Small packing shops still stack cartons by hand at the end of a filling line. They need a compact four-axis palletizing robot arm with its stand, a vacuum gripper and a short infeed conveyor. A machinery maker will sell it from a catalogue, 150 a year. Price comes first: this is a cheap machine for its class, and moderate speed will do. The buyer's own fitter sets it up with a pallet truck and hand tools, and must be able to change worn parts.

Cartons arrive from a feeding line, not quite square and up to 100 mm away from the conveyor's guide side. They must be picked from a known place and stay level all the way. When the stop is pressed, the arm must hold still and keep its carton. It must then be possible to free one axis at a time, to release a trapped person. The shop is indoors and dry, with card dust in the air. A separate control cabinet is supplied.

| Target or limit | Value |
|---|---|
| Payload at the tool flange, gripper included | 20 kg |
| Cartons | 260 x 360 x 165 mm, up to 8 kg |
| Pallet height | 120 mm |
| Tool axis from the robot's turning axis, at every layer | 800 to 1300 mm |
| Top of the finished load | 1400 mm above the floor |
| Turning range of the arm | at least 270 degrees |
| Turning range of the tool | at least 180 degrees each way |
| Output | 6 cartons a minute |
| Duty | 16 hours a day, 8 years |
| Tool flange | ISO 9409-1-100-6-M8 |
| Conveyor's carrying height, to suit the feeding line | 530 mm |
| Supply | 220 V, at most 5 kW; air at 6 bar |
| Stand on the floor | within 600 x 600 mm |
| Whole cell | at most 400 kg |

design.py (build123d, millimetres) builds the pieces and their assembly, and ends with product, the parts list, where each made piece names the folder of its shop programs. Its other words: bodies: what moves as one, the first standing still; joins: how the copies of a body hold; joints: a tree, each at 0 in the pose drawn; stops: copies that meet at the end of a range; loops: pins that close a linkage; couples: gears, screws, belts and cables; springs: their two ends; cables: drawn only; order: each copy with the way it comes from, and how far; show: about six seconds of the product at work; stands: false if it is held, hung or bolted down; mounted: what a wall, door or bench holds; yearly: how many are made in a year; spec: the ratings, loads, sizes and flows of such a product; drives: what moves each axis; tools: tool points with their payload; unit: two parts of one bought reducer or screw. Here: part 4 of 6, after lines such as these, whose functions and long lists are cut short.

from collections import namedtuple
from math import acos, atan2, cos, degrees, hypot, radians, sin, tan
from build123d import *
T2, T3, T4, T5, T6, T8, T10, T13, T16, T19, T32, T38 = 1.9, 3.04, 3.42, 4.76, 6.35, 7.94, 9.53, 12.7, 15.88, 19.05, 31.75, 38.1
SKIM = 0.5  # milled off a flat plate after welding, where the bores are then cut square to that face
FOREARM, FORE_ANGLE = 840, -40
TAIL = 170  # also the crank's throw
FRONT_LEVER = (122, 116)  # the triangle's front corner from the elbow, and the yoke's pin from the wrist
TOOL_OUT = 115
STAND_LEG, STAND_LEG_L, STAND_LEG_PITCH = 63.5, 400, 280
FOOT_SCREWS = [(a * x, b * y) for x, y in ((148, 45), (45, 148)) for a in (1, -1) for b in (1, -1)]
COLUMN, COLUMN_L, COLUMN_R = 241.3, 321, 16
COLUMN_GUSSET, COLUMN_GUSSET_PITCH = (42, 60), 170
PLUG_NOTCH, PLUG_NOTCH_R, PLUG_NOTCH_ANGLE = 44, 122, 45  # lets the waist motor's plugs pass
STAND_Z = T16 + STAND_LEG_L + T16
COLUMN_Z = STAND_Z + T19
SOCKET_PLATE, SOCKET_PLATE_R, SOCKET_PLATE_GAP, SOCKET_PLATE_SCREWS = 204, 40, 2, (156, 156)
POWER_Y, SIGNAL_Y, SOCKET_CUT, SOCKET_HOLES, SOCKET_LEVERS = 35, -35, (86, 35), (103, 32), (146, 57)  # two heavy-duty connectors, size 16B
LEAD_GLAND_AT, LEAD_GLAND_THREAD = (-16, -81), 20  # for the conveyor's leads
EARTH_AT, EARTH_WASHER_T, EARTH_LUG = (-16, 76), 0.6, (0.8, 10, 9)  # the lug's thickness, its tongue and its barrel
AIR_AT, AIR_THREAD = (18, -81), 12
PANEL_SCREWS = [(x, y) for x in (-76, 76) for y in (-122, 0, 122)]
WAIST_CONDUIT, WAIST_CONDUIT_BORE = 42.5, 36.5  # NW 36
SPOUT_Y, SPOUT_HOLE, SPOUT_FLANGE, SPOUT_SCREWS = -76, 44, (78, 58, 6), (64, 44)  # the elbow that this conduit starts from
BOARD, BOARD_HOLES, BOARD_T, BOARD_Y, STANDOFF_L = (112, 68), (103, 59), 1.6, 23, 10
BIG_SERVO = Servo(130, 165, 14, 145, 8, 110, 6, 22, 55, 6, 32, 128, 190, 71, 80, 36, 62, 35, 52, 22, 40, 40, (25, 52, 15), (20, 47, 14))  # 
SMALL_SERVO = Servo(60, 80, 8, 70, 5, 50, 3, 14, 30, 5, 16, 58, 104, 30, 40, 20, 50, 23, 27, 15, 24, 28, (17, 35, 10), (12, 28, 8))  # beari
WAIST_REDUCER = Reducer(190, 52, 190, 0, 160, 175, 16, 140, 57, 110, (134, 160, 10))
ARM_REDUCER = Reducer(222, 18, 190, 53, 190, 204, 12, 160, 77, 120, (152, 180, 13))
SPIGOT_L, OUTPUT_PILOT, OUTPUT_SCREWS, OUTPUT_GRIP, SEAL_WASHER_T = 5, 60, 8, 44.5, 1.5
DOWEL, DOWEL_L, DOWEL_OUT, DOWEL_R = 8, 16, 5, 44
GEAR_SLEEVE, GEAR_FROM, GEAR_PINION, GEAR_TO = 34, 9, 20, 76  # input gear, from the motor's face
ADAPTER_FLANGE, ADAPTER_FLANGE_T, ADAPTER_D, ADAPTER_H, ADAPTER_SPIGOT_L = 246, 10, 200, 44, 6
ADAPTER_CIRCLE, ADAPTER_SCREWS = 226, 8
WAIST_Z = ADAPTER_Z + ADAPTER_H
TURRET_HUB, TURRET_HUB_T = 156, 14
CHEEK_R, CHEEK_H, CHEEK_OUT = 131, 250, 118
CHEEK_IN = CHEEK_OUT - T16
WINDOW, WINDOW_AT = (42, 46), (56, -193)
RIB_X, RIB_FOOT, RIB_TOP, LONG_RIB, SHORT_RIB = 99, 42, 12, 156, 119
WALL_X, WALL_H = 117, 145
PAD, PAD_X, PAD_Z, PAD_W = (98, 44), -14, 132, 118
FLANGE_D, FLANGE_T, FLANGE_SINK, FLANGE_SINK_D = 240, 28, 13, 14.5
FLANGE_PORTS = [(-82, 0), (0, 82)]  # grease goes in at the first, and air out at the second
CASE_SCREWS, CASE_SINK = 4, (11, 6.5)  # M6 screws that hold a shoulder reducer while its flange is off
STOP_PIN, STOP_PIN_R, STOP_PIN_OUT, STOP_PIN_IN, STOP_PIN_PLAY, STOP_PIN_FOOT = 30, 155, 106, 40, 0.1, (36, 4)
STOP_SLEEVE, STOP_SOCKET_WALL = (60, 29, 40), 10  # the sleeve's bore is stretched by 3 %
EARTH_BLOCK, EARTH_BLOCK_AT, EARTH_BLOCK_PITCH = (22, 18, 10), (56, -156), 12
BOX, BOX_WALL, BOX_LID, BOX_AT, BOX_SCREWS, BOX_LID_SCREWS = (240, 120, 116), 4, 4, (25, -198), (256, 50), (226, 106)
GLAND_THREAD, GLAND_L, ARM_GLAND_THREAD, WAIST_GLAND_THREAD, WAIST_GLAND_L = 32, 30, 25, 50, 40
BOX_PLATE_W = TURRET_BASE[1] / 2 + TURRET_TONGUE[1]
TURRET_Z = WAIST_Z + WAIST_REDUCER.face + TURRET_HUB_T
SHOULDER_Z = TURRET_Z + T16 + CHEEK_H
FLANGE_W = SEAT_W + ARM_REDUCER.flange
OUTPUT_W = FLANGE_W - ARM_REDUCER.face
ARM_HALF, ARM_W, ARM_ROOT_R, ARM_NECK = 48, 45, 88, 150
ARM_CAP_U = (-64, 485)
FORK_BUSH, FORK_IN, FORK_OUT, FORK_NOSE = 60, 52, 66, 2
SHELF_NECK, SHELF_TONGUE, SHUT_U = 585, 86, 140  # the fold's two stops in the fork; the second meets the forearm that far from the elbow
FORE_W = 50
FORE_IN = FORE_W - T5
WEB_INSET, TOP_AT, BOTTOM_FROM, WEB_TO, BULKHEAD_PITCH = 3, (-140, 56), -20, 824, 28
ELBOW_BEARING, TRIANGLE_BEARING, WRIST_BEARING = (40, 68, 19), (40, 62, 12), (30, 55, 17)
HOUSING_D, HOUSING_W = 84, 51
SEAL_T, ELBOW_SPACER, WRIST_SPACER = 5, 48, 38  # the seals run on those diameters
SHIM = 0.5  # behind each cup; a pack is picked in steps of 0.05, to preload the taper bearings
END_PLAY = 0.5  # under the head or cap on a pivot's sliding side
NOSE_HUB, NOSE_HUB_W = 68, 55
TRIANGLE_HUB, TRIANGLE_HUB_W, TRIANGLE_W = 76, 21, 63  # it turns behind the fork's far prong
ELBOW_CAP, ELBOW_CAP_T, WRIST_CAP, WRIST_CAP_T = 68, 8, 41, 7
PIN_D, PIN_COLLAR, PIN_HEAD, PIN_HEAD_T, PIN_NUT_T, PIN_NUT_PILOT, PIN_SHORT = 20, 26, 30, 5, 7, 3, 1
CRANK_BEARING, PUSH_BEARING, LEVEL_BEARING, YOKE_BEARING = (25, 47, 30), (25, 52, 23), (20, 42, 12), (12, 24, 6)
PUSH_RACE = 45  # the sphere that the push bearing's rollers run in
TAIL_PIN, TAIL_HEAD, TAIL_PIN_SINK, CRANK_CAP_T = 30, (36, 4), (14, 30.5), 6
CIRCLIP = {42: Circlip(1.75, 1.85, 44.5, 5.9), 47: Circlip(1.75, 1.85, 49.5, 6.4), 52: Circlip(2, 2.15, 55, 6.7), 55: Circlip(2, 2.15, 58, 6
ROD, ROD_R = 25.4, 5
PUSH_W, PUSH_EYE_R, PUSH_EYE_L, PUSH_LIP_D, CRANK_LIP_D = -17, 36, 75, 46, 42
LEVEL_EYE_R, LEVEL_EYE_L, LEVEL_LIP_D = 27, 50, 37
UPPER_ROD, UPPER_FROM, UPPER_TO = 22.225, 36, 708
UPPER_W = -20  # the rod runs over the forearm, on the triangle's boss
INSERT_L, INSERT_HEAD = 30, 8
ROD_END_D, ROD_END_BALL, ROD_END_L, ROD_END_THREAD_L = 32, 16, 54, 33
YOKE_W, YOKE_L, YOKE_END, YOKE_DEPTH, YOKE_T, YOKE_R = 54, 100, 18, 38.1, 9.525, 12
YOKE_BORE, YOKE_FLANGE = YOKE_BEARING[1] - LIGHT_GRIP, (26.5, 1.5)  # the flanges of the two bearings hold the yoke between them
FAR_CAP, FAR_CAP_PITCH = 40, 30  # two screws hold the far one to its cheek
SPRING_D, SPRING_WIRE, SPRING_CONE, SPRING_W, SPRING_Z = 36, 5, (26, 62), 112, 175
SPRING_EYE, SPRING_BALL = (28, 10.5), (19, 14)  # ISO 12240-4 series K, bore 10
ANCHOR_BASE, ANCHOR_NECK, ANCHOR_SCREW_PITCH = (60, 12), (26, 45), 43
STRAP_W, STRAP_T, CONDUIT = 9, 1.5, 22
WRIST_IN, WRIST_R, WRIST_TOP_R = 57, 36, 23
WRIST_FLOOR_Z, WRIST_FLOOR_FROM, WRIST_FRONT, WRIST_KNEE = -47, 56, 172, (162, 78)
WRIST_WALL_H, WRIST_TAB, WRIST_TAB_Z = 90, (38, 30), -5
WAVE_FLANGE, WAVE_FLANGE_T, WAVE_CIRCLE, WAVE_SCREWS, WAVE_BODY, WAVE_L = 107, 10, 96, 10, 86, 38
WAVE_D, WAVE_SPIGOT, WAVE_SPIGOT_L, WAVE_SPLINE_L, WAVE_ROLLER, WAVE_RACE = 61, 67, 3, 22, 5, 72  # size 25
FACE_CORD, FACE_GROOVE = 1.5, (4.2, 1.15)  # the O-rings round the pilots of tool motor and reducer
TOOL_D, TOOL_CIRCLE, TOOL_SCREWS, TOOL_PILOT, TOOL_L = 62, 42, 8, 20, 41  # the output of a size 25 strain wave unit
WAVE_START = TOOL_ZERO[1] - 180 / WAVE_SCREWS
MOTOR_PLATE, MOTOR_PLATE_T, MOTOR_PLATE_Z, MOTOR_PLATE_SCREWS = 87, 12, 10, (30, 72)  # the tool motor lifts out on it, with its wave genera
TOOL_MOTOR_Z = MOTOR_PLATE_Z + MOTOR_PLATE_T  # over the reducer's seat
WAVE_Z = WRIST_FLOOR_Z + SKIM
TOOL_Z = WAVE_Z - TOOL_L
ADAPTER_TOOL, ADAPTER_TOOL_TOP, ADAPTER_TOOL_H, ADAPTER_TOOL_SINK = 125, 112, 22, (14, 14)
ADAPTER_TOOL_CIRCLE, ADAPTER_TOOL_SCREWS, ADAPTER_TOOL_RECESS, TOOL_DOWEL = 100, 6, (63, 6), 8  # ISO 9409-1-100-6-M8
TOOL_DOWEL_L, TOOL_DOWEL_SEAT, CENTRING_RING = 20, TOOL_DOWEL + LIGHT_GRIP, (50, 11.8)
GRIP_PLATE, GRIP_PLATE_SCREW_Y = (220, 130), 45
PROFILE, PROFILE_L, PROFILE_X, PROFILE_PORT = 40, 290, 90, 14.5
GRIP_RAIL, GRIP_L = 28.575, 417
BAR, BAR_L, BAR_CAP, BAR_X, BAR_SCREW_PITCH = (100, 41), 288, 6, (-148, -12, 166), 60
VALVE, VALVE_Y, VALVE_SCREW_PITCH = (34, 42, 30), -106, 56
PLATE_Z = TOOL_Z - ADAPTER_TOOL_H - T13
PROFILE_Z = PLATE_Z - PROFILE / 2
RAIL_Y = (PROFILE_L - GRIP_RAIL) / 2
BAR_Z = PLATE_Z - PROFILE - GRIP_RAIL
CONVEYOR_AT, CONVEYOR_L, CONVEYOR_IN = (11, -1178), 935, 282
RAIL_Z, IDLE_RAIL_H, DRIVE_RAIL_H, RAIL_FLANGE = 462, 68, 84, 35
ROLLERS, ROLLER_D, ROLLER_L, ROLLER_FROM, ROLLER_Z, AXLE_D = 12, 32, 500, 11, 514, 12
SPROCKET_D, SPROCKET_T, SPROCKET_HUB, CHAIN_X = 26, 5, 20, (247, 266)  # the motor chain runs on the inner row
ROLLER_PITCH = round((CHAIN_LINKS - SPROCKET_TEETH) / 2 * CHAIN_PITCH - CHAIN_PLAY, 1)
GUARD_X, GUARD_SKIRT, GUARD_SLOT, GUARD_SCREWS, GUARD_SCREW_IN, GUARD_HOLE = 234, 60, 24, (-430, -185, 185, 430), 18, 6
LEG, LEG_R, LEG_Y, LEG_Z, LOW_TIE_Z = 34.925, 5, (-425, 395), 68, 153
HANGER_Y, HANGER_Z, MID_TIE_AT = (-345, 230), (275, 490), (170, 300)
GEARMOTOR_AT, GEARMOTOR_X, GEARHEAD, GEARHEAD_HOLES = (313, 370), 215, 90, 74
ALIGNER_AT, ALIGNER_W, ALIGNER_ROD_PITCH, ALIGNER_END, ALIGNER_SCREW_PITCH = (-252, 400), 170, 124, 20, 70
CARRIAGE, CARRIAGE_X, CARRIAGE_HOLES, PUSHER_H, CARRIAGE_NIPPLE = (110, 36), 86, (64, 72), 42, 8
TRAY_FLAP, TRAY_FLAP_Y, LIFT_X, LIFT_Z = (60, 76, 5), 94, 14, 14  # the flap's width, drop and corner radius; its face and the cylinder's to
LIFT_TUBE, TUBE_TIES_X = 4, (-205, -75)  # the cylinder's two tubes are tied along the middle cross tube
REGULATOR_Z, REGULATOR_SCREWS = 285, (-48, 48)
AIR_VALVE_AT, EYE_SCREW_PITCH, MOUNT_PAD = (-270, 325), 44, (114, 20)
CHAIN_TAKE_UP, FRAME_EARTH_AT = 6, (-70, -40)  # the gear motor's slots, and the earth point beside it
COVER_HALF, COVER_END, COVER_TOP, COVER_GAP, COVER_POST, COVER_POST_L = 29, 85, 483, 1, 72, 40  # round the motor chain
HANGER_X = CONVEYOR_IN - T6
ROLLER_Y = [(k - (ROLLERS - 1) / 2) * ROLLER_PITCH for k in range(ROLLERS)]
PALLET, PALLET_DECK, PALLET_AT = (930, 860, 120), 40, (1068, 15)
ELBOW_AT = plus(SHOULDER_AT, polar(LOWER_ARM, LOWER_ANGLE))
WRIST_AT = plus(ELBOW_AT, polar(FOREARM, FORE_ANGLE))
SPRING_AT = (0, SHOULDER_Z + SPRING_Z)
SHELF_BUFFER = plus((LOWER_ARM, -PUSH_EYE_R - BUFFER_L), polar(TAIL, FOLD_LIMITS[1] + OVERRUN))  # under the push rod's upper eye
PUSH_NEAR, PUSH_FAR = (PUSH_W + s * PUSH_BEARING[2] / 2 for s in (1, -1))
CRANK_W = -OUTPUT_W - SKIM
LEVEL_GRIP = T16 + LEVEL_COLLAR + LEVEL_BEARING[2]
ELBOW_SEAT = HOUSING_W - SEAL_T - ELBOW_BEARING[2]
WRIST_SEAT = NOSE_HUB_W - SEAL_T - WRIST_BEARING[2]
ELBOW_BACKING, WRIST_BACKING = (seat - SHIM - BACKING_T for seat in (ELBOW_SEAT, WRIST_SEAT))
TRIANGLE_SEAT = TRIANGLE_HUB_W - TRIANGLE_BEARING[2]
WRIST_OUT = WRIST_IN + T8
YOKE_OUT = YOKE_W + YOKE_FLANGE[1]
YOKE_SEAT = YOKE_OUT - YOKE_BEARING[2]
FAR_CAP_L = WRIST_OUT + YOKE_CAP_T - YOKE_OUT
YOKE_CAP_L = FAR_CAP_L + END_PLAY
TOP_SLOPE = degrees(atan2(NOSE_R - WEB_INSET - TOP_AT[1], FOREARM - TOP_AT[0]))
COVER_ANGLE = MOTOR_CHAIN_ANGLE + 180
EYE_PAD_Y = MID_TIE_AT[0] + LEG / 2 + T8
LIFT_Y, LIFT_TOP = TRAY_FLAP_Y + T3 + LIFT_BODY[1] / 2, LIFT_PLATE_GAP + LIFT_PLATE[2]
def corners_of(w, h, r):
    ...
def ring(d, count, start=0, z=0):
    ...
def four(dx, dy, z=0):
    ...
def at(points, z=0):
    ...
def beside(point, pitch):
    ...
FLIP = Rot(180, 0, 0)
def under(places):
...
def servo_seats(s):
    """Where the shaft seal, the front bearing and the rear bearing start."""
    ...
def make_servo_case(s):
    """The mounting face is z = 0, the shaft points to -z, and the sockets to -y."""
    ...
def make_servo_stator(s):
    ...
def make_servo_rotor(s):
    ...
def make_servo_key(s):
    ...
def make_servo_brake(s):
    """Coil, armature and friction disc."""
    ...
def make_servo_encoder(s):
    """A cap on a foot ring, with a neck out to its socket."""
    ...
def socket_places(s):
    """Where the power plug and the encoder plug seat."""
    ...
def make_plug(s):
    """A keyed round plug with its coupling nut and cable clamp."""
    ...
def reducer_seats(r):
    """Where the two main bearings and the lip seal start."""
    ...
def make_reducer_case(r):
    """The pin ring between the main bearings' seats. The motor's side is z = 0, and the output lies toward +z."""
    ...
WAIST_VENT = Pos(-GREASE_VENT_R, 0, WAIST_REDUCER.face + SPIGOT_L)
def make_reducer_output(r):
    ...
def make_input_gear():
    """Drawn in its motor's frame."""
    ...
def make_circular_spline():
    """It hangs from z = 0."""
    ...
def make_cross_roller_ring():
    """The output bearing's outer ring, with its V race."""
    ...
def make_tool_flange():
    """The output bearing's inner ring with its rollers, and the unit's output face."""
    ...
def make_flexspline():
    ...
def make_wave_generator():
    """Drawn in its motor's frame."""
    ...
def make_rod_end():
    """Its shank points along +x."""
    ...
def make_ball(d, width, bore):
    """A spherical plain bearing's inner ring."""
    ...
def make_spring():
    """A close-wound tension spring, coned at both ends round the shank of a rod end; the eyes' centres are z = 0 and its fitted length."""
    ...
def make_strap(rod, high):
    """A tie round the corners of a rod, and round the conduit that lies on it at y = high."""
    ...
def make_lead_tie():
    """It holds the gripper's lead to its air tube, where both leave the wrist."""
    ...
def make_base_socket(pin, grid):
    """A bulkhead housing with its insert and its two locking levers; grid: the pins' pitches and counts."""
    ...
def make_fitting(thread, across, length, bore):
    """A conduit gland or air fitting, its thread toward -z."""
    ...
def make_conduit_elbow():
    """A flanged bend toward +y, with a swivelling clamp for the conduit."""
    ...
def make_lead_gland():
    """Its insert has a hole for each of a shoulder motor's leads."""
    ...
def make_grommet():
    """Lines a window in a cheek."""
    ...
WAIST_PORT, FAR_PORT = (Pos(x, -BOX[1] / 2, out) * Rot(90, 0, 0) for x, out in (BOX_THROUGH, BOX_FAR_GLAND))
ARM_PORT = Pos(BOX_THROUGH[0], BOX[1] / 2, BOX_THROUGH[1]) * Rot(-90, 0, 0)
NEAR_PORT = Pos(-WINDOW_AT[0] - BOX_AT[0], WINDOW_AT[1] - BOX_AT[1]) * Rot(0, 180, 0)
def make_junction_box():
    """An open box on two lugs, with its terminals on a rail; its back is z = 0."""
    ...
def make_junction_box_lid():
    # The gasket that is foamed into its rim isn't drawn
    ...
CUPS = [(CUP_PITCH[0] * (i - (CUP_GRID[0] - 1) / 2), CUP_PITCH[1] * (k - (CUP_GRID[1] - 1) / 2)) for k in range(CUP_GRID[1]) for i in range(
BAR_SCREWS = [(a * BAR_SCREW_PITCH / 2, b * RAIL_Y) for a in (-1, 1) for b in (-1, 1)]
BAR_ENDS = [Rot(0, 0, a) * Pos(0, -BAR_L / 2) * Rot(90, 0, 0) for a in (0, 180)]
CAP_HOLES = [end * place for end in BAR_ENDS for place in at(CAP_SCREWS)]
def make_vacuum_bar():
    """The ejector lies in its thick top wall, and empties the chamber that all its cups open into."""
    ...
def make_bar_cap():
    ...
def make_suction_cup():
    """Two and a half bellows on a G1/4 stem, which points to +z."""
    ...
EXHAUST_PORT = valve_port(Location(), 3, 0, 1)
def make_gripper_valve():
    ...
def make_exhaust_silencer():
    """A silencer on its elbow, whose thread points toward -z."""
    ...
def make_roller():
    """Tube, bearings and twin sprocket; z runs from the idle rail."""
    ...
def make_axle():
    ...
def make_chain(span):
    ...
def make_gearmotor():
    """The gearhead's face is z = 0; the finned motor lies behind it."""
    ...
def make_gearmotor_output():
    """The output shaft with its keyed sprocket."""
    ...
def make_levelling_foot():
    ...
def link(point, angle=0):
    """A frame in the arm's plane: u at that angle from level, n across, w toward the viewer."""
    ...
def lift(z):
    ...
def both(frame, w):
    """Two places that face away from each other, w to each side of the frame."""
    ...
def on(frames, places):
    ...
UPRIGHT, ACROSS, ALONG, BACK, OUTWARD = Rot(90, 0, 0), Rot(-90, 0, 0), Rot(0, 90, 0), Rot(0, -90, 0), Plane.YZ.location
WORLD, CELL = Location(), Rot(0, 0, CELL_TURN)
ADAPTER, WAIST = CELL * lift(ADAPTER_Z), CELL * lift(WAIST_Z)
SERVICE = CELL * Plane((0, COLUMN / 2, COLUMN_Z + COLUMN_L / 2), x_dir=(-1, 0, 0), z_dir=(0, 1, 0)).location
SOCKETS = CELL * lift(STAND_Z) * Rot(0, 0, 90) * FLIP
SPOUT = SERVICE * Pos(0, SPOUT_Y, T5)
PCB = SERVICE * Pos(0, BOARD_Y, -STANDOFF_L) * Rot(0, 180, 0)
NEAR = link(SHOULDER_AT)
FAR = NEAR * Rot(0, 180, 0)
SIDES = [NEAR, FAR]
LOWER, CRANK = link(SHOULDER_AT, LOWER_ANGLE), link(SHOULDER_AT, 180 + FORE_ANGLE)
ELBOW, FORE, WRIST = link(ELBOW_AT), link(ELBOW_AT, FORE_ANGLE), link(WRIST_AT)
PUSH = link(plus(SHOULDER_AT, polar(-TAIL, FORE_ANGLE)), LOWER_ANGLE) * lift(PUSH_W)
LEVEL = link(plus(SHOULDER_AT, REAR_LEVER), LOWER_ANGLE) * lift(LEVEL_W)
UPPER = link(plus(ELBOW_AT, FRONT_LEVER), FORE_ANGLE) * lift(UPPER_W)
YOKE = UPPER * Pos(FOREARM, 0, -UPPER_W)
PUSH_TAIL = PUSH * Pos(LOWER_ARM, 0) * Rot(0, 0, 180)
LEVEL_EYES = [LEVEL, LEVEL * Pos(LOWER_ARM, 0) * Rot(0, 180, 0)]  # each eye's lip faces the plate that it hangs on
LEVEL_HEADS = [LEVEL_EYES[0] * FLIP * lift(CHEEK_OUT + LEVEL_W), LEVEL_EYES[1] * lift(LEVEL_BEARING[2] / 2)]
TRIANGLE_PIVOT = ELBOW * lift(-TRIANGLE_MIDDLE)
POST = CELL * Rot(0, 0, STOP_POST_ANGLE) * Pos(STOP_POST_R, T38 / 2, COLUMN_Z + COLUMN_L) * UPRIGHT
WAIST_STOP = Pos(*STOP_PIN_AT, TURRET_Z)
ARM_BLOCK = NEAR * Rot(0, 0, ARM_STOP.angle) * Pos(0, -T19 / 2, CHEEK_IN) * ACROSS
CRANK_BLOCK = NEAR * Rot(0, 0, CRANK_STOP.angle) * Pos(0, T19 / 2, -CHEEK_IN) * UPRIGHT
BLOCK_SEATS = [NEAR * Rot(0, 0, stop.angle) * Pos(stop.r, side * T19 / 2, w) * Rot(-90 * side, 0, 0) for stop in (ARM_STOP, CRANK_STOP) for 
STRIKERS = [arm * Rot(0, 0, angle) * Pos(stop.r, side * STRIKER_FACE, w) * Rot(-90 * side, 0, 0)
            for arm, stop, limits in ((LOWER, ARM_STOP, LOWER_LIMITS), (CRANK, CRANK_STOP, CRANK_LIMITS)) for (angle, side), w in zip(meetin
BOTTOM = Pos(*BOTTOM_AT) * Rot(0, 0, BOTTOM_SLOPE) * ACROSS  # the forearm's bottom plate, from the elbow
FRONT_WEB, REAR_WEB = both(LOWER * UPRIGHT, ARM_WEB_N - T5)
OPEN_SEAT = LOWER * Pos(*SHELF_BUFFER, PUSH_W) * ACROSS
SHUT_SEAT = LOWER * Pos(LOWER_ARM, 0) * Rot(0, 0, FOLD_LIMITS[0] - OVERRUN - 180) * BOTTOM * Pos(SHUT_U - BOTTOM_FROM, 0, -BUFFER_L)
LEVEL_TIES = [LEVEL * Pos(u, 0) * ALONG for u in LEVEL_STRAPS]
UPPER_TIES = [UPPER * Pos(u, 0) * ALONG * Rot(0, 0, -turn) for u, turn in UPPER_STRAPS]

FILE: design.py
LEVEL_CONDUIT, UPPER_CONDUIT = ((rod + CONDUIT) / 2 + 0.3 for rod in (ROD, UPPER_ROD))
SPRING = link(SPRING_AT, degrees(atan2(ELBOW_AT[1] - SPRING_AT[1], ELBOW_AT[0]))) * lift(SPRING_W) * ALONG * Rot(0, 0, 90)
LEAD_TIE = WRIST * Plane((180, 114, -66), x_dir=(-1, 0, -1), z_dir=(5, -3, -5)).location * Rot(0, 0, 150)
WRIST_CAPS = both(WRIST * lift(END_PLAY / 2), WRIST_OUT + END_PLAY / 2)
FAR_CAP_SEAT = WRIST * Pos(*FRONT_LEVER) * FLIP * lift(YOKE_OUT)
TOOL = Pos(WRIST_AT[0] + TOOL_OUT, 0, WRIST_AT[1])
WAVE = TOOL * lift(WAVE_Z)
MOTORS = [ADAPTER * lift(-ADAPTER_SPIGOT_L) * Rot(0, 0, PLUG_NOTCH_ANGLE - 90) * FLIP, *on(SIDES, [lift(FLANGE_W + FLANGE_T)])]
TOOL_MOTOR = WAVE * lift(TOOL_MOTOR_Z) * Rot(0, 0, 90)
ARM_CASES = on(SIDES, [lift(FLANGE_W) * FLIP])
ARM_OUTPUTS = [LOWER * lift(FLANGE_W) * FLIP, CRANK * lift(-FLANGE_W)]
SERVO_SEATS = [lift(z) for z in servo_seats(BIG_SERVO)]
TOOL_SERVO_SEATS = [TOOL_MOTOR * lift(z) for z in servo_seats(SMALL_SERVO)]
WAIST_SEATS = [WAIST * lift(z) for z in reducer_seats(WAIST_REDUCER)]
ARM_SEATS = [lift(z) for z in reducer_seats(ARM_REDUCER)]
GREASE_INLETS, GREASE_VENTS = ([port, *on(SIDES, at([point], FLANGE_W + FLANGE_T))] for port, point in zip((ADAPTER * GREASE_PORT, lift(WAIST_Z) * WAIST_VENT), FLANGE_PORTS))
OUTPUT_SEATS = under(on(ARM_OUTPUTS, ring(ARM_REDUCER.output, OUTPUT_SCREWS, 22.5, ARM_REDUCER.face - OUTPUT_GRIP)))
JUNCTION = FAR * Pos(*BOX_AT, BOX_PLATE_W + T6)
LEAD_GLANDS = [JUNCTION * NEAR_PORT * Rot(0, 0, 180), JUNCTION * FAR_PORT * Rot(0, 0, -90)]
EARTHING = NEAR * Pos(*EARTH_BLOCK_AT, CHEEK_OUT)
SPRING_EYES = on([link(SPRING_AT), ELBOW], [lift(SPRING_W)])
BARS = [TOOL * Pos(x, 0, BAR_Z) for x in BAR_X]
PROFILES = [TOOL * Pos(s * PROFILE_X, 0, PROFILE_Z) * UPRIGHT for s in (-1, 1)]
GRIPPER_VALVE = TOOL * Pos(PROFILE_X, VALVE_Y, PLATE_Z)
PLATE_SCREWS = on([TOOL * lift(PLATE_Z)], four(2 * PROFILE_X, 2 * GRIP_PLATE_SCREW_Y))
RAIL_SCREWS = under(on([TOOL * lift(PLATE_Z - PROFILE)], four(2 * PROFILE_X, 2 * RAIL_Y)))
VALVE_SCREWS = at([(0, s * VALVE_SCREW_PITCH / 2) for s in (-1, 1)])
CONVEYOR = CELL * Pos(*CONVEYOR_AT)
HALVES = [CONVEYOR * Rot(0, 0, 180), CONVEYOR]
LEGS = [CONVEYOR * Pos(s * (HANGER_X + LEG / 2), y) * Rot(0, 0, 90 + 90 * s) for y in LEG_Y for s in (-1, 1)]
ROLLER_AXES = [CONVEYOR * Pos(-CONVEYOR_IN, y, ROLLER_Z) * ALONG for y in ROLLER_Y]
GEARMOTOR = CONVEYOR * Pos(GEARMOTOR_X, *GEARMOTOR_AT) * OUTWARD
COVER = GEARMOTOR * Rot(0, 0, COVER_ANGLE) * lift(T6 + COVER_POST_L + T2) * FLIP
ALIGNER = CONVEYOR * Pos(0, *ALIGNER_AT)
LIFTER = ALIGNER * Pos(CARRIAGE_X + LIFT_X, LIFT_Y, LIFT_Z)
TUBE_TIES = [CONVEYOR * Pos(x, *MID_TIE_AT) * OUTWARD for x in TUBE_TIES_X]
IDLE_HANGER = CONVEYOR * Pos(-HANGER_X, 0) * OUTWARD
AIR_VALVE = IDLE_HANGER * Pos(*AIR_VALVE_AT) * Rot(0, 0, 90)
REGULATOR = CONVEYOR * Pos(T8 - HANGER_X, LEG_Y[0], REGULATOR_Z)
EYE = CONVEYOR * Plane((0, EYE_PAD_Y, MID_TIE_AT[1]), x_dir=(-1, 0, 0), z_dir=(0, 1, 0)).location
GUARD_HOLES = [CONVEYOR * Pos(CONVEYOR_IN + RAIL_FLANGE - GUARD_SCREW_IN, y, RAIL_Z + DRIVE_RAIL_H) for y in GUARD_SCREWS]
EARTH_POINTS = [SOCKETS * Pos(*EARTH_AT) * FLIP, GEARMOTOR * Pos(*FRAME_EARTH_AT) * FLIP]
STACK = CELL * Pos(*PALLET_AT)
LAYER = [Pos(x, y, PALLET[2]) for x in (-305, -43) for y in (-165, 197)] + [Pos(272, y, PALLET[2]) * Rot(0, 0, 90) for y in (-210, 52)]

if __name__ == "__main__":
    m3x6, m4x8, m4x12, m4x20 = (make_cap_screw(*s) for s in ((3, 6), (4, 8), (4, 12), (4, 20)))
    m5x8, m5x10, m5x12, m5x14, m5x16, m5x20 = (make_cap_screw(5, n) for n in (8, 10, 12, 14, 16, 20))
    m6x10, m6x12, m6x16, m6x20, m6x25, m6x35, m6x40 = (make_cap_screw(6, n) for n in (10, 12, 16, 20, 25, 35, 40))
    m8x16, m8x20, m8x25, m8x30, m8x45, m8x65, m8x80 = (make_cap_screw(8, n) for n in (16, 20, 25, 30, 45, 65, 80))
    m10x25, m10x30, m10x45, m10x60, m10x70 = (make_cap_screw(10, n) for n in (25, 30, 45, 60, 70))
    m12x35, m12x40 = (make_cap_screw(12, n) for n in (35, 40))

    def each(piece, places):
        return [place * piece for place in places]

    assembly = Compound(children=[
        # stand and pedestal
        CELL * make_floor_plate(),  # Floor plate-1
        *each(make_stand_leg(), on([CELL], four(STAND_LEG_PITCH, STAND_LEG_PITCH, T16))),  # Stand leg
        *each(make_stand_gusset(), [CELL * Rot(0, 0, a) * Pos((STAND_LEG_PITCH + STAND_LEG) / 2, (s * STAND_LEG_PITCH + T10) / 2, T16) * UPRIGHT for a, s in ((180, 1), (180, -1), (0, -1), (0, 1))]),  # Stand gusset
        CELL * lift(STAND_Z - T16) * make_stand_top(),  # Stand top-1
        CELL * lift(STAND_Z) * make_pedestal_foot(),  # Pedestal foot-1
        CELL * lift(COLUMN_Z) * make_pedestal_tube(),  # Pedestal tube-1
        *each(make_pedestal_gusset(), [CELL * Pos(COLUMN / 2, (s * COLUMN_GUSSET_PITCH + T10) / 2, COLUMN_Z) * UPRIGHT for s in (-1, 1)]),  # Pedestal gusset
        CELL * lift(COLUMN_Z + COLUMN_L) * make_pedestal_top(),  # Pedestal top-1
        POST * make_stop_post(),  # Stop post-1
        *each(m12x35, on([CELL], at(FOOT_SCREWS, COLUMN_Z))),  # Foot screw
        SERVICE * make_service_panel(),  # Service panel-1
        *each(m5x12, on([SERVICE], at(PANEL_SCREWS, T5))),  # Panel screw
        SPOUT * make_conduit_elbow(),  # Conduit elbow-1
        *each(m5x10, on([SPOUT], four(*SPOUT_SCREWS, SPOUT_FLANGE[2]))),  # Conduit elbow screw
        SOCKETS * make_connector_plate(),  # Connector plate-1
        *each(m5x12, on([SOCKETS], four(*SOCKET_PLATE_SCREWS, T5))),  # Connector plate screw
        SOCKETS * Pos(0, POWER_Y, T5) * make_base_socket(3.5, (9.5, 14, 8, 2)),  # Base connector-1
        SOCKETS * Pos(0, SIGNAL_Y, T5) * make_base_socket(1.6, (6.2, 5, 12, 6)),  # Signal connector-1
        *each(m4x8, on([SOCKETS * Pos(0, y) for y in (POWER_Y, SIGNAL_Y)], four(*SOCKET_HOLES, T5 + 4))),  # Connector screw
        SOCKETS * Pos(*LEAD_GLAND_AT, T5) * make_fitting(LEAD_GLAND_THREAD, 24, 24, 16),  # Cable gland-1
        SOCKETS * Pos(*AIR_AT, T5) * make_fitting(AIR_THREAD, 19, 22, 8),  # Air inlet-1
        *each(sleeve(10, 5.3, EARTH_WASHER_T, 0), EARTH_POINTS),  # Earth lock washer
        *each(make_earth_lug(), on(EARTH_POINTS, [lift(EARTH_WASHER_T)])),  # Earth lug
        *each(m5x8, on(EARTH_POINTS, [lift(EARTH_WASHER_T + EARTH_LUG[0])])),  # Earth screw
        *each(make_standoff(3, 5.5, STANDOFF_L, 4, 7), on([PCB], four(*BOARD_HOLES, -STANDOFF_L))),  # Standoff
        PCB * make_brake_and_battery_board(),  # Brake and battery board-1
        *each(m3x6, on([PCB], four(*BOARD_HOLES, BOARD_T))),  # Board screw
        # the three large servos: waist, lower arm, forearm
        *each(make_servo_case(BIG_SERVO), MOTORS),  # Servo case
        *each(make_servo_stator(BIG_SERVO), MOTORS),  # Servo stator
        *each(make_servo_rotor(BIG_SERVO), MOTORS),  # Servo rotor
        *each(make_servo_brake(BIG_SERVO), MOTORS),  # Servo brake
        *each(make_servo_encoder(BIG_SERVO), MOTORS),  # Servo encoder
        *each(make_lip_seal(BIG_SERVO.front[0], BIG_SERVO.seal), on(MOTORS, [SERVO_SEATS[0]])),  # Servo seal
        *each(make_inner_ring(BIG_SERVO.front), on(MOTORS, [SERVO_SEATS[1]])),  # Servo front bearing inner
        *each(make_outer_ring(BIG_SERVO.front), on(MOTORS, [SERVO_SEATS[1]])),  # Servo front bearing outer
        *each(make_inner_ring(BIG_SERVO.rear), on(MOTORS, [SERVO_SEATS[2]])),  # Servo rear bearing inner
        *each(make_outer_ring(BIG_SERVO.rear), on(MOTORS, [SERVO_SEATS[2]])),  # Servo rear bearing outer
        *each(make_servo_key(BIG_SERVO), MOTORS),  # Servo key
        *each(make_plug(BIG_SERVO), on(MOTORS, socket_places(BIG_SERVO))),  # Servo plug
        *each(make_o_ring(BIG_SERVO.pilot), on(MOTORS, [lift(-BIG_SERVO.pilot_l / 2)])),  # Motor O-ring
        *each(m8x25, on(MOTORS, ring(BIG_SERVO.circle, 4, 45, BIG_SERVO.flange))),  # Motor screw
        MOTORS[0] * make_input_gear(),  # Waist input gear-1
        *each(make_input_gear(), MOTORS[1:]),  # Arm input gear
        *each(m6x35, on(MOTORS, [lift(-GEAR_TO) * FLIP])),  # Gear screw
        # waist
        ADAPTER * make_waist_adapter(),  # Waist adapter-1
        *each(m10x25, on([ADAPTER], ring(ADAPTER_CIRCLE, ADAPTER_SCREWS, 22.5, ADAPTER_FLANGE_T))),  # Adapter screw
        WAIST * make_reducer_case(WAIST_REDUCER),  # Waist reducer case-1
        lift(WAIST_Z) * make_reducer_output(WAIST_REDUCER),  # Waist reducer output-1
        *each(make_inner_ring(WAIST_REDUCER.bearing), WAIST_SEATS[:2]),  # Waist main bearing inner
        *each(make_outer_ring(WAIST_REDUCER.bearing), WAIST_SEATS[:2]),  # Waist main bearing outer
        WAIST_SEATS[2] * make_lip_seal(WAIST_REDUCER.carrier, WAIST_REDUCER.bearing[1]),  # Waist reducer seal-1
        WAIST * lift(-SPIGOT_L / 2) * make_o_ring(WAIST_REDUCER.spigot),  # Waist O-ring-1
        *each(m8x65, on([WAIST], ring(WAIST_REDUCER.circle, WAIST_REDUCER.screws, 0, WAIST_REDUCER.flange))),  # Waist case screw
        *each(make_grease_nipple(), GREASE_INLETS),  # Grease nipple
        *each(make_grease_plug(), GREASE_VENTS),  # Grease plug
        *each(make_dowel(DOWEL, DOWEL_L), [f * Pos(DOWEL_R, 0, r.face + DOWEL_OUT - DOWEL_L) for f, r in zip([lift(WAIST_Z), *ARM_OUTPUTS], (WAIST_REDUCER, ARM_REDUCER, ARM_REDUCER))]),  # Output dowel
        # turret
        lift(TURRET_Z - TURRET_HUB_T) * make_turret_hub(),  # Turret hub-1
        lift(TURRET_Z) * make_turret_base(),  # Turret base-1
        NEAR * lift(CHEEK_IN) * make_near_cheek(),  # Near cheek-1
        NEAR * lift(-CHEEK_OUT) * make_far_cheek(),  # Far cheek-1
        *each(make_cheek_ring(), on(SIDES, [lift(CHEEK_OUT)])),  # Cheek ring
        *each(make_long_rib(), on(SIDES, [Pos(s * RIB_X + T13 / 2, -CHEEK_H, CHEEK_OUT) * BACK for s in (-1, 1)])),  # Long rib
        *each(make_short_rib(), on(SIDES, [Pos(T13 / 2, -CHEEK_H, CHEEK_OUT) * BACK])),  # Short rib
        *each(make_turret_wall(), [Rot(0, 0, a) * Pos(-WALL_X, 0, TURRET_Z + T16) * BACK for a in (0, 180)]),  # Turret wall
        Pos(PAD_X, -PAD_W, SHOULDER_Z + PAD_Z) * make_spring_pad(),  # Spring pad-1
        WAIST_STOP * lift(T16) * make_stop_socket(),  # Stop socket-1
        ARM_BLOCK * make_arm_stop_block(),  # Arm stop block-1
        CRANK_BLOCK * make_crank_stop_block(),  # Crank stop block-1
        FAR * Pos(BOX_AT[0], BOX_PLATE_Z, BOX_PLATE_W) * make_box_plate(),  # Box plate-1
        *each(m10x45, ring(WAIST_REDUCER.output, OUTPUT_SCREWS, 22.5, TURRET_Z + T16)),  # Turret screw
        WAIST_STOP * make_stop_pin(),  # Stop pin-1
        WAIST_STOP * lift(STOP_PIN_FOOT[1] - STOP_PIN_OUT) * sleeve(*STOP_SLEEVE, 1),  # Stop sleeve-1
        WAIST_STOP * lift(T16 + T32) * m8x20,  # Stop pin screw-1
        *each(make_buffer(), [*BLOCK_SEATS, OPEN_SEAT, SHUT_SEAT]),  # Stop buffer

        *each(make_grommet(), [NEAR * Pos(*WINDOW_AT, w) for w in (CHEEK_IN, -CHEEK_OUT)]),  # Cable grommet
        EARTHING * make_earth_block(),  # Earth block-1
        *each(m4x20, on([EARTHING], at(beside((0, 0), EARTH_BLOCK_PITCH), EARTH_BLOCK[2]))),  # Earth block screw
        JUNCTION * make_junction_box(),  # Junction box-1
        *each(m5x10, on([JUNCTION], four(*BOX_SCREWS, BOX_WALL))),  # Box screw
        *each(make_lead_gland(), LEAD_GLANDS),  # Lead gland
        JUNCTION * WAIST_PORT * make_fitting(WAIST_GLAND_THREAD, 55, WAIST_GLAND_L, WAIST_CONDUIT + 0.5),  # Conduit gland-1
        JUNCTION * ARM_PORT * make_fitting(ARM_GLAND_THREAD, 32, GLAND_L, CONDUIT + 0.5),  # Arm conduit gland-1
        JUNCTION * lift(BOX[2]) * make_junction_box_lid(),  # Junction box lid-1
        *each(m4x12, on([JUNCTION], four(*BOX_LID_SCREWS, BOX[2] + BOX_LID))),  # Box lid screw
        # shoulder
        *each(make_reducer_case(ARM_REDUCER), ARM_CASES),  # Arm reducer case
        *each(make_reducer_output(ARM_REDUCER), ARM_OUTPUTS),  # Arm reducer output
        *each(make_inner_ring(ARM_REDUCER.bearing), on(ARM_CASES, ARM_SEATS[:2])),  # Arm main bearing inner
        *each(make_outer_ring(ARM_REDUCER.bearing), on(ARM_CASES, ARM_SEATS[:2])),  # Arm main bearing outer
        *each(make_lip_seal(ARM_REDUCER.carrier, ARM_REDUCER.bearing[1]), on(ARM_CASES, ARM_SEATS[2:])),  # Arm reducer seal
        *each(make_o_ring(ARM_REDUCER.spigot), on(ARM_CASES, [lift(-SPIGOT_L / 2)])),  # Arm O-ring
        *each(m6x20, under(on(ARM_CASES, ring(ARM_REDUCER.circle, CASE_SCREWS, 0, CASE_SINK[1])))),  # Arm case screw
        *each(sleeve(16, 10.7, SEAL_WASHER_T, 0), OUTPUT_SEATS),  # Output seal washer
        *each(m10x60, on(OUTPUT_SEATS, [lift(SEAL_WASHER_T)])),  # Output screw
        *each(make_motor_flange(), on(SIDES, [lift(FLANGE_W)])),  # Motor flange
        *each(m8x45, on(SIDES, ring(ARM_REDUCER.circle, ARM_REDUCER.screws, 15, FLANGE_W + FLANGE_T - FLANGE_SINK))),  # Flange screw
        # lower arm and crank
        *each(make_arm_side(), both(LOWER, ARM_W - T8)),  # Arm side
        FRONT_WEB * make_arm_front_web(),  # Arm front web-1
        REAR_WEB * make_arm_web(),  # Arm web-1
        *each(make_arm_bulkhead(), [LOWER * Pos(u, 0) * ALONG for u in ARM_CAP_U]),  # Arm bulkhead
        LOWER * lift(ARM_W) * make_arm_doubler(),  # Arm doubler-1
        LOWER * lift(OUTPUT_W) * FLIP * make_arm_hub(),  # Arm hub-1
        ELBOW * lift(FORK_IN) * make_near_fork_bush(),  # Near fork bush-1
        ELBOW * FLIP * lift(FORK_IN) * make_fork_bush(),  # Fork bush-1
        LOWER * Pos(0, SHELF_BUFFER[1] - T13) * ACROSS * make_stop_shelf(),  # Stop shelf-1
        SHUT_SEAT * lift(-T16) * make_stop_bar(),  # Stop bar-1
        *each(make_striker(), STRIKERS),  # Striker
        CRANK * lift(CRANK_W) * make_crank(),  # Crank-1
        CRANK * Pos(TAIL, 0, CRANK_W + T19) * make_crank_boss(),  # Crank boss-1
        # elbow
        ELBOW * make_elbow_shaft(),  # Elbow shaft-1
        *each(make_circlip(ELBOW_BEARING[1]), both(ELBOW, ELBOW_BACKING - CIRCLIP[68].thick)),  # Elbow circlip
        *each(make_elbow_backing_ring(), both(ELBOW, ELBOW_BACKING)),  # Elbow backing ring
        *each(make_cone(ELBOW_BEARING), both(ELBOW, ELBOW_SEAT)),  # Elbow bearing cone
        *each(make_cup(ELBOW_BEARING), both(ELBOW, ELBOW_SEAT)),  # Elbow bearing cup
        ELBOW * make_housing_spacer(),  # Housing spacer-1
        ELBOW * FLIP * lift(HOUSING_W - SEAL_T) * make_elbow_spacer(),  # Elbow spacer-1
        *each(make_shim(ELBOW_BEARING[1]), both(ELBOW, ELBOW_SEAT - SHIM)),  # Elbow shim
        *each(make_lip_seal(ELBOW_SPACER, ELBOW_BEARING[1]), both(ELBOW, HOUSING_W - SEAL_T)),  # Elbow seal
        ELBOW * lift(FORK_OUT + END_PLAY) * make_spring_cap(),  # Spring cap-1
        TRIANGLE_PIVOT * FLIP * lift(TRIANGLE_HUB_W) * make_elbow_cap(),  # Elbow cap-1
        SPRING_EYES[1] * lift(SPRING_BALL[1] / 2) * m10x70,  # Spring cap screw-1
        TRIANGLE_PIVOT * FLIP * lift(TRIANGLE_HUB_W + ELBOW_CAP_T) * make_sunk_screw(10, 25),  # Elbow cap screw-1
        # forearm
        FORE * lift(FORE_IN) * make_forearm_near_side(),  # Forearm near side-1
        FORE * lift(-FORE_W) * make_forearm_far_side(),  # Forearm far side-1
        FORE * Pos(-TAIL, 0, FORE_IN - T10) * make_tail_doubler(),  # Tail doubler-1
        FORE * Pos(-TAIL, 0, PUSH_FAR) * FLIP * make_tail_boss(),  # Tail boss-1
        FORE * Pos(*TOP_AT) * Rot(0, 0, TOP_SLOPE) * UPRIGHT * make_forearm_top(),  # Forearm top-1
        FORE * BOTTOM * make_forearm_bottom(),  # Forearm bottom-1
        *each(make_forearm_bulkhead(), [FORE * BOTTOM * Pos(*point, T4) * BACK for point in beside((SHUT_U - BOTTOM_FROM + T4 / 2, 0), BULKHEAD_PITCH)]),  # Forearm bulkhead
        ELBOW * make_elbow_housing(),  # Elbow housing-1
        WRIST * make_nose_hub(),  # Nose hub-1
        # triangle
        ELBOW * lift(-TRIANGLE_W - T16) * make_triangle(),  # Triangle-1
        TRIANGLE_PIVOT * make_triangle_hub(),  # Triangle hub-1
        ELBOW * Pos(*FRONT_LEVER, -TRIANGLE_W) * make_triangle_boss(),  # Triangle boss-1
        *each(make_circlip(TRIANGLE_BEARING[1]), both(TRIANGLE_PIVOT, TRIANGLE_SEAT - CIRCLIP[62].thick)),  # Triangle circlip
        *each(make_inner_ring(TRIANGLE_BEARING), both(TRIANGLE_PIVOT, TRIANGLE_SEAT)),  # Triangle bearing inner
        *each(make_outer_ring(TRIANGLE_BEARING), both(TRIANGLE_PIVOT, TRIANGLE_SEAT)),  # Triangle bearing outer
        TRIANGLE_PIVOT * make_triangle_spacer(),  # Triangle spacer-1
        # push rod
        PUSH * lift(-T38 / 2) * make_crank_eye(),  # Crank eye-1
        PUSH * Pos(PUSH_EYE_L, 0) * OUTWARD * make_push_tube(),  # Push tube-1
        PUSH_TAIL * lift(-T32 / 2) * make_push_eye(),  # Push eye-1
        PUSH * lift(-CRANK_BEARING[2] / 2) * make_inner_ring(CRANK_BEARING),  # Crank bearing inner-1
        PUSH * lift(-CRANK_BEARING[2] / 2) * make_outer_ring(CRANK_BEARING),  # Crank bearing outer-1
        PUSH * lift(CRANK_BEARING[2] / 2) * make_circlip(CRANK_BEARING[1]),  # Crank circlip-1
        PUSH * lift(-CRANK_BEARING[2] / 2) * make_crank_pin(),  # Crank pin-1
        PUSH * lift(CRANK_BEARING[2] / 2) * make_crank_pin_cap(),  # Crank pin cap-1
        PUSH * lift(CRANK_BEARING[2] / 2 + CRANK_CAP_T) * make_sunk_screw(8, 20),  # Crank pin screw-1
        PUSH_TAIL * make_spherical_inner(PUSH_BEARING, PUSH_RACE),  # Push bearing inner-1
        PUSH_TAIL * make_spherical_outer(PUSH_BEARING, PUSH_RACE),  # Push bearing outer-1
        PUSH_TAIL * lift(PUSH_BEARING[2] / 2) * make_circlip(PUSH_BEARING[1]),  # Push circlip-1
        PUSH_TAIL * lift(PUSH_BEARING[2] / 2) * make_push_pin(),  # Push pin-1
        PUSH_TAIL * lift(PUSH_BEARING[2] / 2 + TAIL_PIN_TOP - TAIL_PIN_SINK[1]) * m8x80,  # Tail pin screw-1
        # levelling rod
        *each(make_levelling_eye(), on(LEVEL_EYES, [lift(-T19 / 2)])),  # Levelling eye
        LEVEL * Pos(LEVEL_EYE_L, 0) * OUTWARD * make_levelling_tube(),  # Levelling tube-1
        *each(make_circlip(LEVEL_BEARING[1]), on(LEVEL_EYES, [lift(LEVEL_BEARING[2] / 2)])),  # Levelling circlip
        *each(make_inner_ring(LEVEL_BEARING), on(LEVEL_EYES, [lift(-LEVEL_BEARING[2] / 2)])),  # Levelling bearing inner
        *each(make_outer_ring(LEVEL_BEARING), on(LEVEL_EYES, [lift(-LEVEL_BEARING[2] / 2)])),  # Levelling bearing outer
        *each(make_levelling_spacer(), on(LEVEL_EYES, [FLIP * lift(LEVEL_BEARING[2] / 2)])),  # Levelling spacer
        *each(make_levelling_pin(), LEVEL_HEADS),  # Levelling pin
        *each(make_sunk_screw(8, 45), on(LEVEL_HEADS, [lift(PIN_HEAD_T)])),  # Levelling pin screw
        *each(make_pin_nut(), on(LEVEL_HEADS, [FLIP * lift(LEVEL_GRIP)])),  # Pin nut
        # upper rod
        UPPER * make_rod_end(),  # Rod end-1
        UPPER * make_ball(22.2, ROD_END_BALL, 12),  # Rod end ball-1
        UPPER * lift(ROD_END_BALL / 2) * m12x40,  # Rod end screw-1
        *each(make_rod_insert(), [UPPER * Pos(UPPER_FROM, 0) * BACK, UPPER * Pos(UPPER_TO, 0) * ALONG]),  # Rod insert
        UPPER * Pos(UPPER_FROM + INSERT_HEAD, 0) * ALONG * make_upper_tube(),  # Upper tube-1
        *each(make_nut(), [UPPER * Pos(u, 0) * ALONG for u in (UPPER_FROM - NUT_H, UPPER_TO, FOREARM - YOKE_L - NUT_H)]),  # Rod nut
        YOKE * make_yoke(),  # Yoke-1
        YOKE * Pos(YOKE_T - YOKE_L, 0, UPPER_W) * ALONG * make_yoke_bolt(),  # Yoke bolt-1
        *each(make_inner_ring(YOKE_BEARING), both(YOKE, YOKE_SEAT)),  # Yoke bearing inner
        *each(make_flanged_ring(YOKE_BEARING, YOKE_FLANGE), both(YOKE, YOKE_SEAT)),  # Yoke bearing outer
        YOKE * lift(-YOKE_SEAT) * make_yoke_sleeve(),  # Yoke sleeve-1
        YOKE * make_yoke_pin(),  # Yoke pin-1
        YOKE * lift(YOKE_OUT) * make_yoke_cap(),  # Yoke cap-1
        FAR_CAP_SEAT * make_far_yoke_cap(),  # Far yoke cap-1
        *each(m4x12, on([FAR_CAP_SEAT], ring(FAR_CAP_PITCH, 2, 0, FAR_CAP_L))),  # Far cap screw
        *each(make_sunk_screw(6, 20), [YOKE * lift(YOKE_OUT + YOKE_CAP_L), FAR_CAP_SEAT * lift(FAR_CAP_L)]),  # Yoke cap screw
        # balancer
        NEAR * Pos(0, PAD_Z + T13, SPRING_W + SPRING_BALL[1] / 2) * make_spring_anchor(),  # Spring anchor-1
        *each(m8x25, [Pos(s * ANCHOR_SCREW_PITCH / 2, -SPRING_W - (SPRING_BALL[1] + T19) / 2, SHOULDER_Z + PAD_Z + T13 + ANCHOR_BASE[1]) for s in (-1, 1)]),  # Anchor screw
        SPRING_EYES[0] * FLIP * lift(SPRING_BALL[1] / 2) * m10x30,  # Spring eye screw-1
        *each(make_ball(*SPRING_BALL, 10), SPRING_EYES),  # Spring eye ball
        SPRING * make_spring(),  # Balancer spring-1
        # wrist
        WRIST * lift(WRIST_IN) * make_near_wrist_cheek(),  # Near wrist cheek-1
        WRIST * lift(-WRIST_OUT) * make_wrist_cheek(),  # Wrist cheek-1
        WAVE * lift(-SKIM) * make_wrist_floor(),  # Wrist floor-1
        WAVE * Pos(WRIST_FRONT - TOOL_OUT + T6, 0, -SKIM) * BACK * make_wrist_wall(),  # Wrist wall-1
        WRIST * Pos(WRIST_FRONT + T6, WRIST_TAB_Z, -T6 / 2) * make_hose_tab(),  # Hose tab-1
        WRIST * make_wrist_shaft(),  # Wrist shaft-1
        *each(make_circlip(WRIST_BEARING[1]), both(WRIST, WRIST_BACKING - CIRCLIP[55].thick)),  # Wrist circlip
        *each(make_wrist_backing_ring(), both(WRIST, WRIST_BACKING)),  # Wrist backing ring
        *each(make_cone(WRIST_BEARING), both(WRIST, WRIST_SEAT)),  # Wrist bearing cone
        *each(make_cup(WRIST_BEARING), both(WRIST, WRIST_SEAT)),  # Wrist bearing cup
        WRIST * make_nose_spacer(),  # Nose spacer-1
        WRIST * FLIP * lift(NOSE_HUB_W - SEAL_T) * make_wrist_spacer(),  # Wrist spacer-1
        *each(make_shim(WRIST_BEARING[1]), both(WRIST, WRIST_SEAT - SHIM)),  # Wrist shim
        *each(make_lip_seal(WRIST_SPACER, WRIST_BEARING[1]), both(WRIST, NOSE_HUB_W - SEAL_T)),  # Wrist seal
        *each(make_wrist_cap(), WRIST_CAPS),  # Wrist cap
        *each(make_sunk_screw(8, 20), on(WRIST_CAPS, [lift(WRIST_CAP_T)])),  # Wrist cap screw
        TOOL_MOTOR * make_servo_case(SMALL_SERVO),  # Tool servo case-1
        TOOL_MOTOR * make_servo_stator(SMALL_SERVO),  # Tool servo stator-1
        TOOL_MOTOR * make_servo_rotor(SMALL_SERVO),  # Tool servo rotor-1
        TOOL_MOTOR * make_servo_brake(SMALL_SERVO),  # Tool servo brake-1
        TOOL_MOTOR * make_servo_encoder(SMALL_SERVO),  # Tool servo encoder-1
        TOOL_SERVO_SEATS[0] * make_lip_seal(SMALL_SERVO.front[0], SMALL_SERVO.seal),  # Tool servo seal-1
        TOOL_SERVO_SEATS[1] * make_inner_ring(SMALL_SERVO.front),  # Tool servo front bearing inner-1
        TOOL_SERVO_SEATS[1] * make_outer_ring(SMALL_SERVO.front),  # Tool servo front bearing outer-1
        TOOL_SERVO_SEATS[2] * make_inner_ring(SMALL_SERVO.rear),  # Tool servo rear bearing inner-1
        TOOL_SERVO_SEATS[2] * make_outer_ring(SMALL_SERVO.rear),  # Tool servo rear bearing outer-1
        TOOL_MOTOR * make_servo_key(SMALL_SERVO),  # Tool servo key-1
        *each(make_plug(SMALL_SERVO), on([TOOL_MOTOR], socket_places(SMALL_SERVO))),  # Tool servo plug
        TOOL_MOTOR * lift(-FACE_GROOVE[1] / 2) * make_o_ring(SMALL_SERVO.pilot + 2 * FACE_CORD, FACE_CORD),  # Tool motor O-ring-1
        *each(m5x14, on([TOOL_MOTOR], ring(SMALL_SERVO.circle, 4, 45, SMALL_SERVO.flange))),  # Tool motor screw
        WAVE * lift(MOTOR_PLATE_Z) * make_tool_motor_plate(),  # Tool motor plate-1
        *each(m4x20, on([WAVE], four(*MOTOR_PLATE_SCREWS, TOOL_MOTOR_Z))),  # Motor plate screw
        TOOL_MOTOR * make_wave_generator(),  # Wave generator-1
        WAVE * lift(-15) * FLIP * m5x16,  # Generator screw-1
        WAVE * make_circular_spline(),  # Circular spline-1
        WAVE * make_flexspline(),  # Flexspline-1
        WAVE * make_cross_roller_ring(),  # Cross roller ring-1
        WAVE * make_tool_flange(),  # Tool flange-1
        *each(make_o_ring(WAVE_SPIGOT + 2 * FACE_CORD, FACE_CORD), [WAVE * lift(z) for z in (FACE_GROOVE[1] / 2, MOTOR_PLATE_Z - FACE_GROOVE[1] / 2)]),  # Wrist O-ring
        *each(m5x20, under(on([WAVE], ring(WAVE_CIRCLE, WAVE_SCREWS, WAVE_START, -WAVE_FLANGE_T)))),  # Spline screw
        # gripper
        TOOL * lift(TOOL_Z) * make_tool_adapter(),  # Tool adapter-1
        TOOL * Pos(ADAPTER_TOOL_CIRCLE / 2, 0, PLATE_Z) * make_diamond_pin(TOOL_DOWEL, TOOL_DOWEL_L, TOOL_DOWEL_L - T13),  # Tool diamond pin-1
        TOOL * lift(PLATE_Z + T13 - CENTRING_RING[1] / 2) * make_centring_ring(),  # Centring ring-1
        *each(m8x20, under(on([TOOL], ring(TOOL_CIRCLE, TOOL_SCREWS, 22.5, TOOL_Z - ADAPTER_TOOL_H + ADAPTER_TOOL_SINK[1])))),  # Tool screw
        TOOL * lift(PLATE_Z) * make_gripper_plate(),  # Gripper plate-1
        *each(m8x30, under(on([TOOL], ring(ADAPTER_TOOL_CIRCLE, ADAPTER_TOOL_SCREWS, 30, PLATE_Z)))),  # Gripper screw
        *each(make_gripper_profile(), PROFILES),  # Gripper profile
        *each(make_slot_nut(), on(PLATE_SCREWS + RAIL_SCREWS + on([GRIPPER_VALVE], VALVE_SCREWS), [lift(-4)])),  # Slot nut
        *each(m6x25, on(PLATE_SCREWS, [lift(T13)])),  # Plate screw
        *each(make_gripper_side(), [TOOL * Rot(0, 0, a) * Pos(0, -PROFILE_L / 2, PROFILE_Z) * UPRIGHT for a in (0, 180)]),  # Gripper side
        *each(m5x16, [place * port for k in (0, 1) for profile in PROFILES for place in [both(profile, PROFILE_L / 2 + T5)[k]] for port in four(2 * PROFILE_PORT, 2 * PROFILE_PORT)]),  # Side screw
        *each(make_gripper_rail(), [TOOL * Pos(0, s * RAIL_Y, PLATE_Z - PROFILE) for s in (-1, 1)]),  # Gripper rail
        *each(make_sunk_screw(6, 40), on(RAIL_SCREWS, [lift(GRIP_RAIL)])),  # Rail screw
        *each(make_vacuum_bar(), BARS),  # Vacuum bar
        *each(make_bar_cap(), on(BARS[:1], BAR_ENDS)),  # Green bar cap
        *each(make_bar_cap(), on(BARS[1:], BAR_ENDS)),  # Black bar cap

        *each(make_button_screw(4, 12), [bar * hole * lift(BAR_CAP) for end in (CAP_HOLES[:2], CAP_HOLES[2:]) for bar in BARS for hole in end]),  # Bar cap screw
        *each(m6x40, on(BARS, at(BAR_SCREWS, GRIP_RAIL))),  # Bar screw
        *each(make_suction_cup(), on(BARS[:1], at(CUPS, -BAR[1]))),  # Light green suction cup
        *each(make_suction_cup(), on(BARS[1:2], at(CUPS, -BAR[1]))),  # Dark green suction cup
        *each(make_suction_cup(), on(BARS[2:], at(CUPS, -BAR[1]))),  # Blue suction cup
        GRIPPER_VALVE * make_gripper_valve(),  # Gripper valve-1
        GRIPPER_VALVE * EXHAUST_PORT * make_exhaust_silencer(),  # Exhaust silencer-1
        *each(m6x16, on([GRIPPER_VALVE * lift(4)], VALVE_SCREWS)),  # Gripper valve screw
        *each(make_strap([corners_of(T19, ROD, ROD_R)[k] for k in (3, 0)], LEVEL_CONDUIT), LEVEL_TIES),  # Levelling rod strap
        *each(make_strap([(0, 0, UPPER_ROD / 2)], UPPER_CONDUIT), UPPER_TIES),  # Upper rod strap
        LEAD_TIE * make_lead_tie(),  # Lead tie-1
        # conveyor
        HALVES[0] * Pos(CONVEYOR_IN, 0, RAIL_Z) * OUTWARD * make_idle_rail(),  # Idle rail-1
        HALVES[1] * Pos(CONVEYOR_IN, 0, RAIL_Z) * OUTWARD * make_drive_rail(),  # Drive rail-1
        *each(make_conveyor_leg(), on(LEGS, [lift(LEG_Z)])),  # Conveyor leg
        *each(make_leg_end(), on(LEGS, [lift(LEG_Z - T10)])),  # Leg end
        *each(make_leg_plate(), on(LEGS, [lift(RAIL_Z - T5)])),  # Leg plate
        *each(m6x16, under(on(LEGS, at(LEG_SCREWS, RAIL_Z - T5)))),  # Leg screw
        *each(make_nut(6, 10, 5.2), on(LEGS, at(LEG_SCREWS, RAIL_Z + T3))),  # Leg nut
        *each(make_levelling_foot(), LEGS),  # Levelling foot
        *each(make_nut(), on(LEGS, [lift(LEG_Z - T10 - NUT_H)])),  # Foot nut
        *each(make_conveyor_tie(), [CONVEYOR * Pos(-HANGER_X, y, z) * ALONG * Rot(0, 0, 90) for y, z in ((LEG_Y[0], LOW_TIE_Z), (LEG_Y[1], LOW_TIE_Z), MID_TIE_AT)]),  # Conveyor tie
        *each(make_hanger(), [CONVEYOR * Pos(x, 0) * OUTWARD for x in (-CONVEYOR_IN, HANGER_X)]),  # Hanger
        GEARMOTOR * make_gearmotor_plate(),  # Gearmotor plate-1
        GEARMOTOR * make_gearmotor(),  # Gearmotor-1
        GEARMOTOR * make_gearmotor_output(),  # Gearmotor output-1
        *each(sleeve(12, 6.4, 1.6, 0), on([GEARMOTOR], four(GEARHEAD_HOLES, GEARHEAD_HOLES, T6))),  # Gearmotor washer
        *each(m6x16, on([GEARMOTOR], four(GEARHEAD_HOLES, GEARHEAD_HOLES, T6 + 1.6))),  # Gearmotor screw
        *each(make_roller(), ROLLER_AXES),  # Roller
        *each(make_axle(), ROLLER_AXES),  # Roller axle
        *each(m6x12, on(HALVES, [Pos(CONVEYOR_IN + T3, y, ROLLER_Z) * ALONG for y in ROLLER_Y])),  # Thread-locked axle screw
        *each(make_chain(ROLLER_PITCH), [CONVEYOR * Pos(CHAIN_X[k % 2], y, ROLLER_Z) * OUTWARD for k, y in enumerate(ROLLER_Y[:-1], 1)]),  # Roller chain
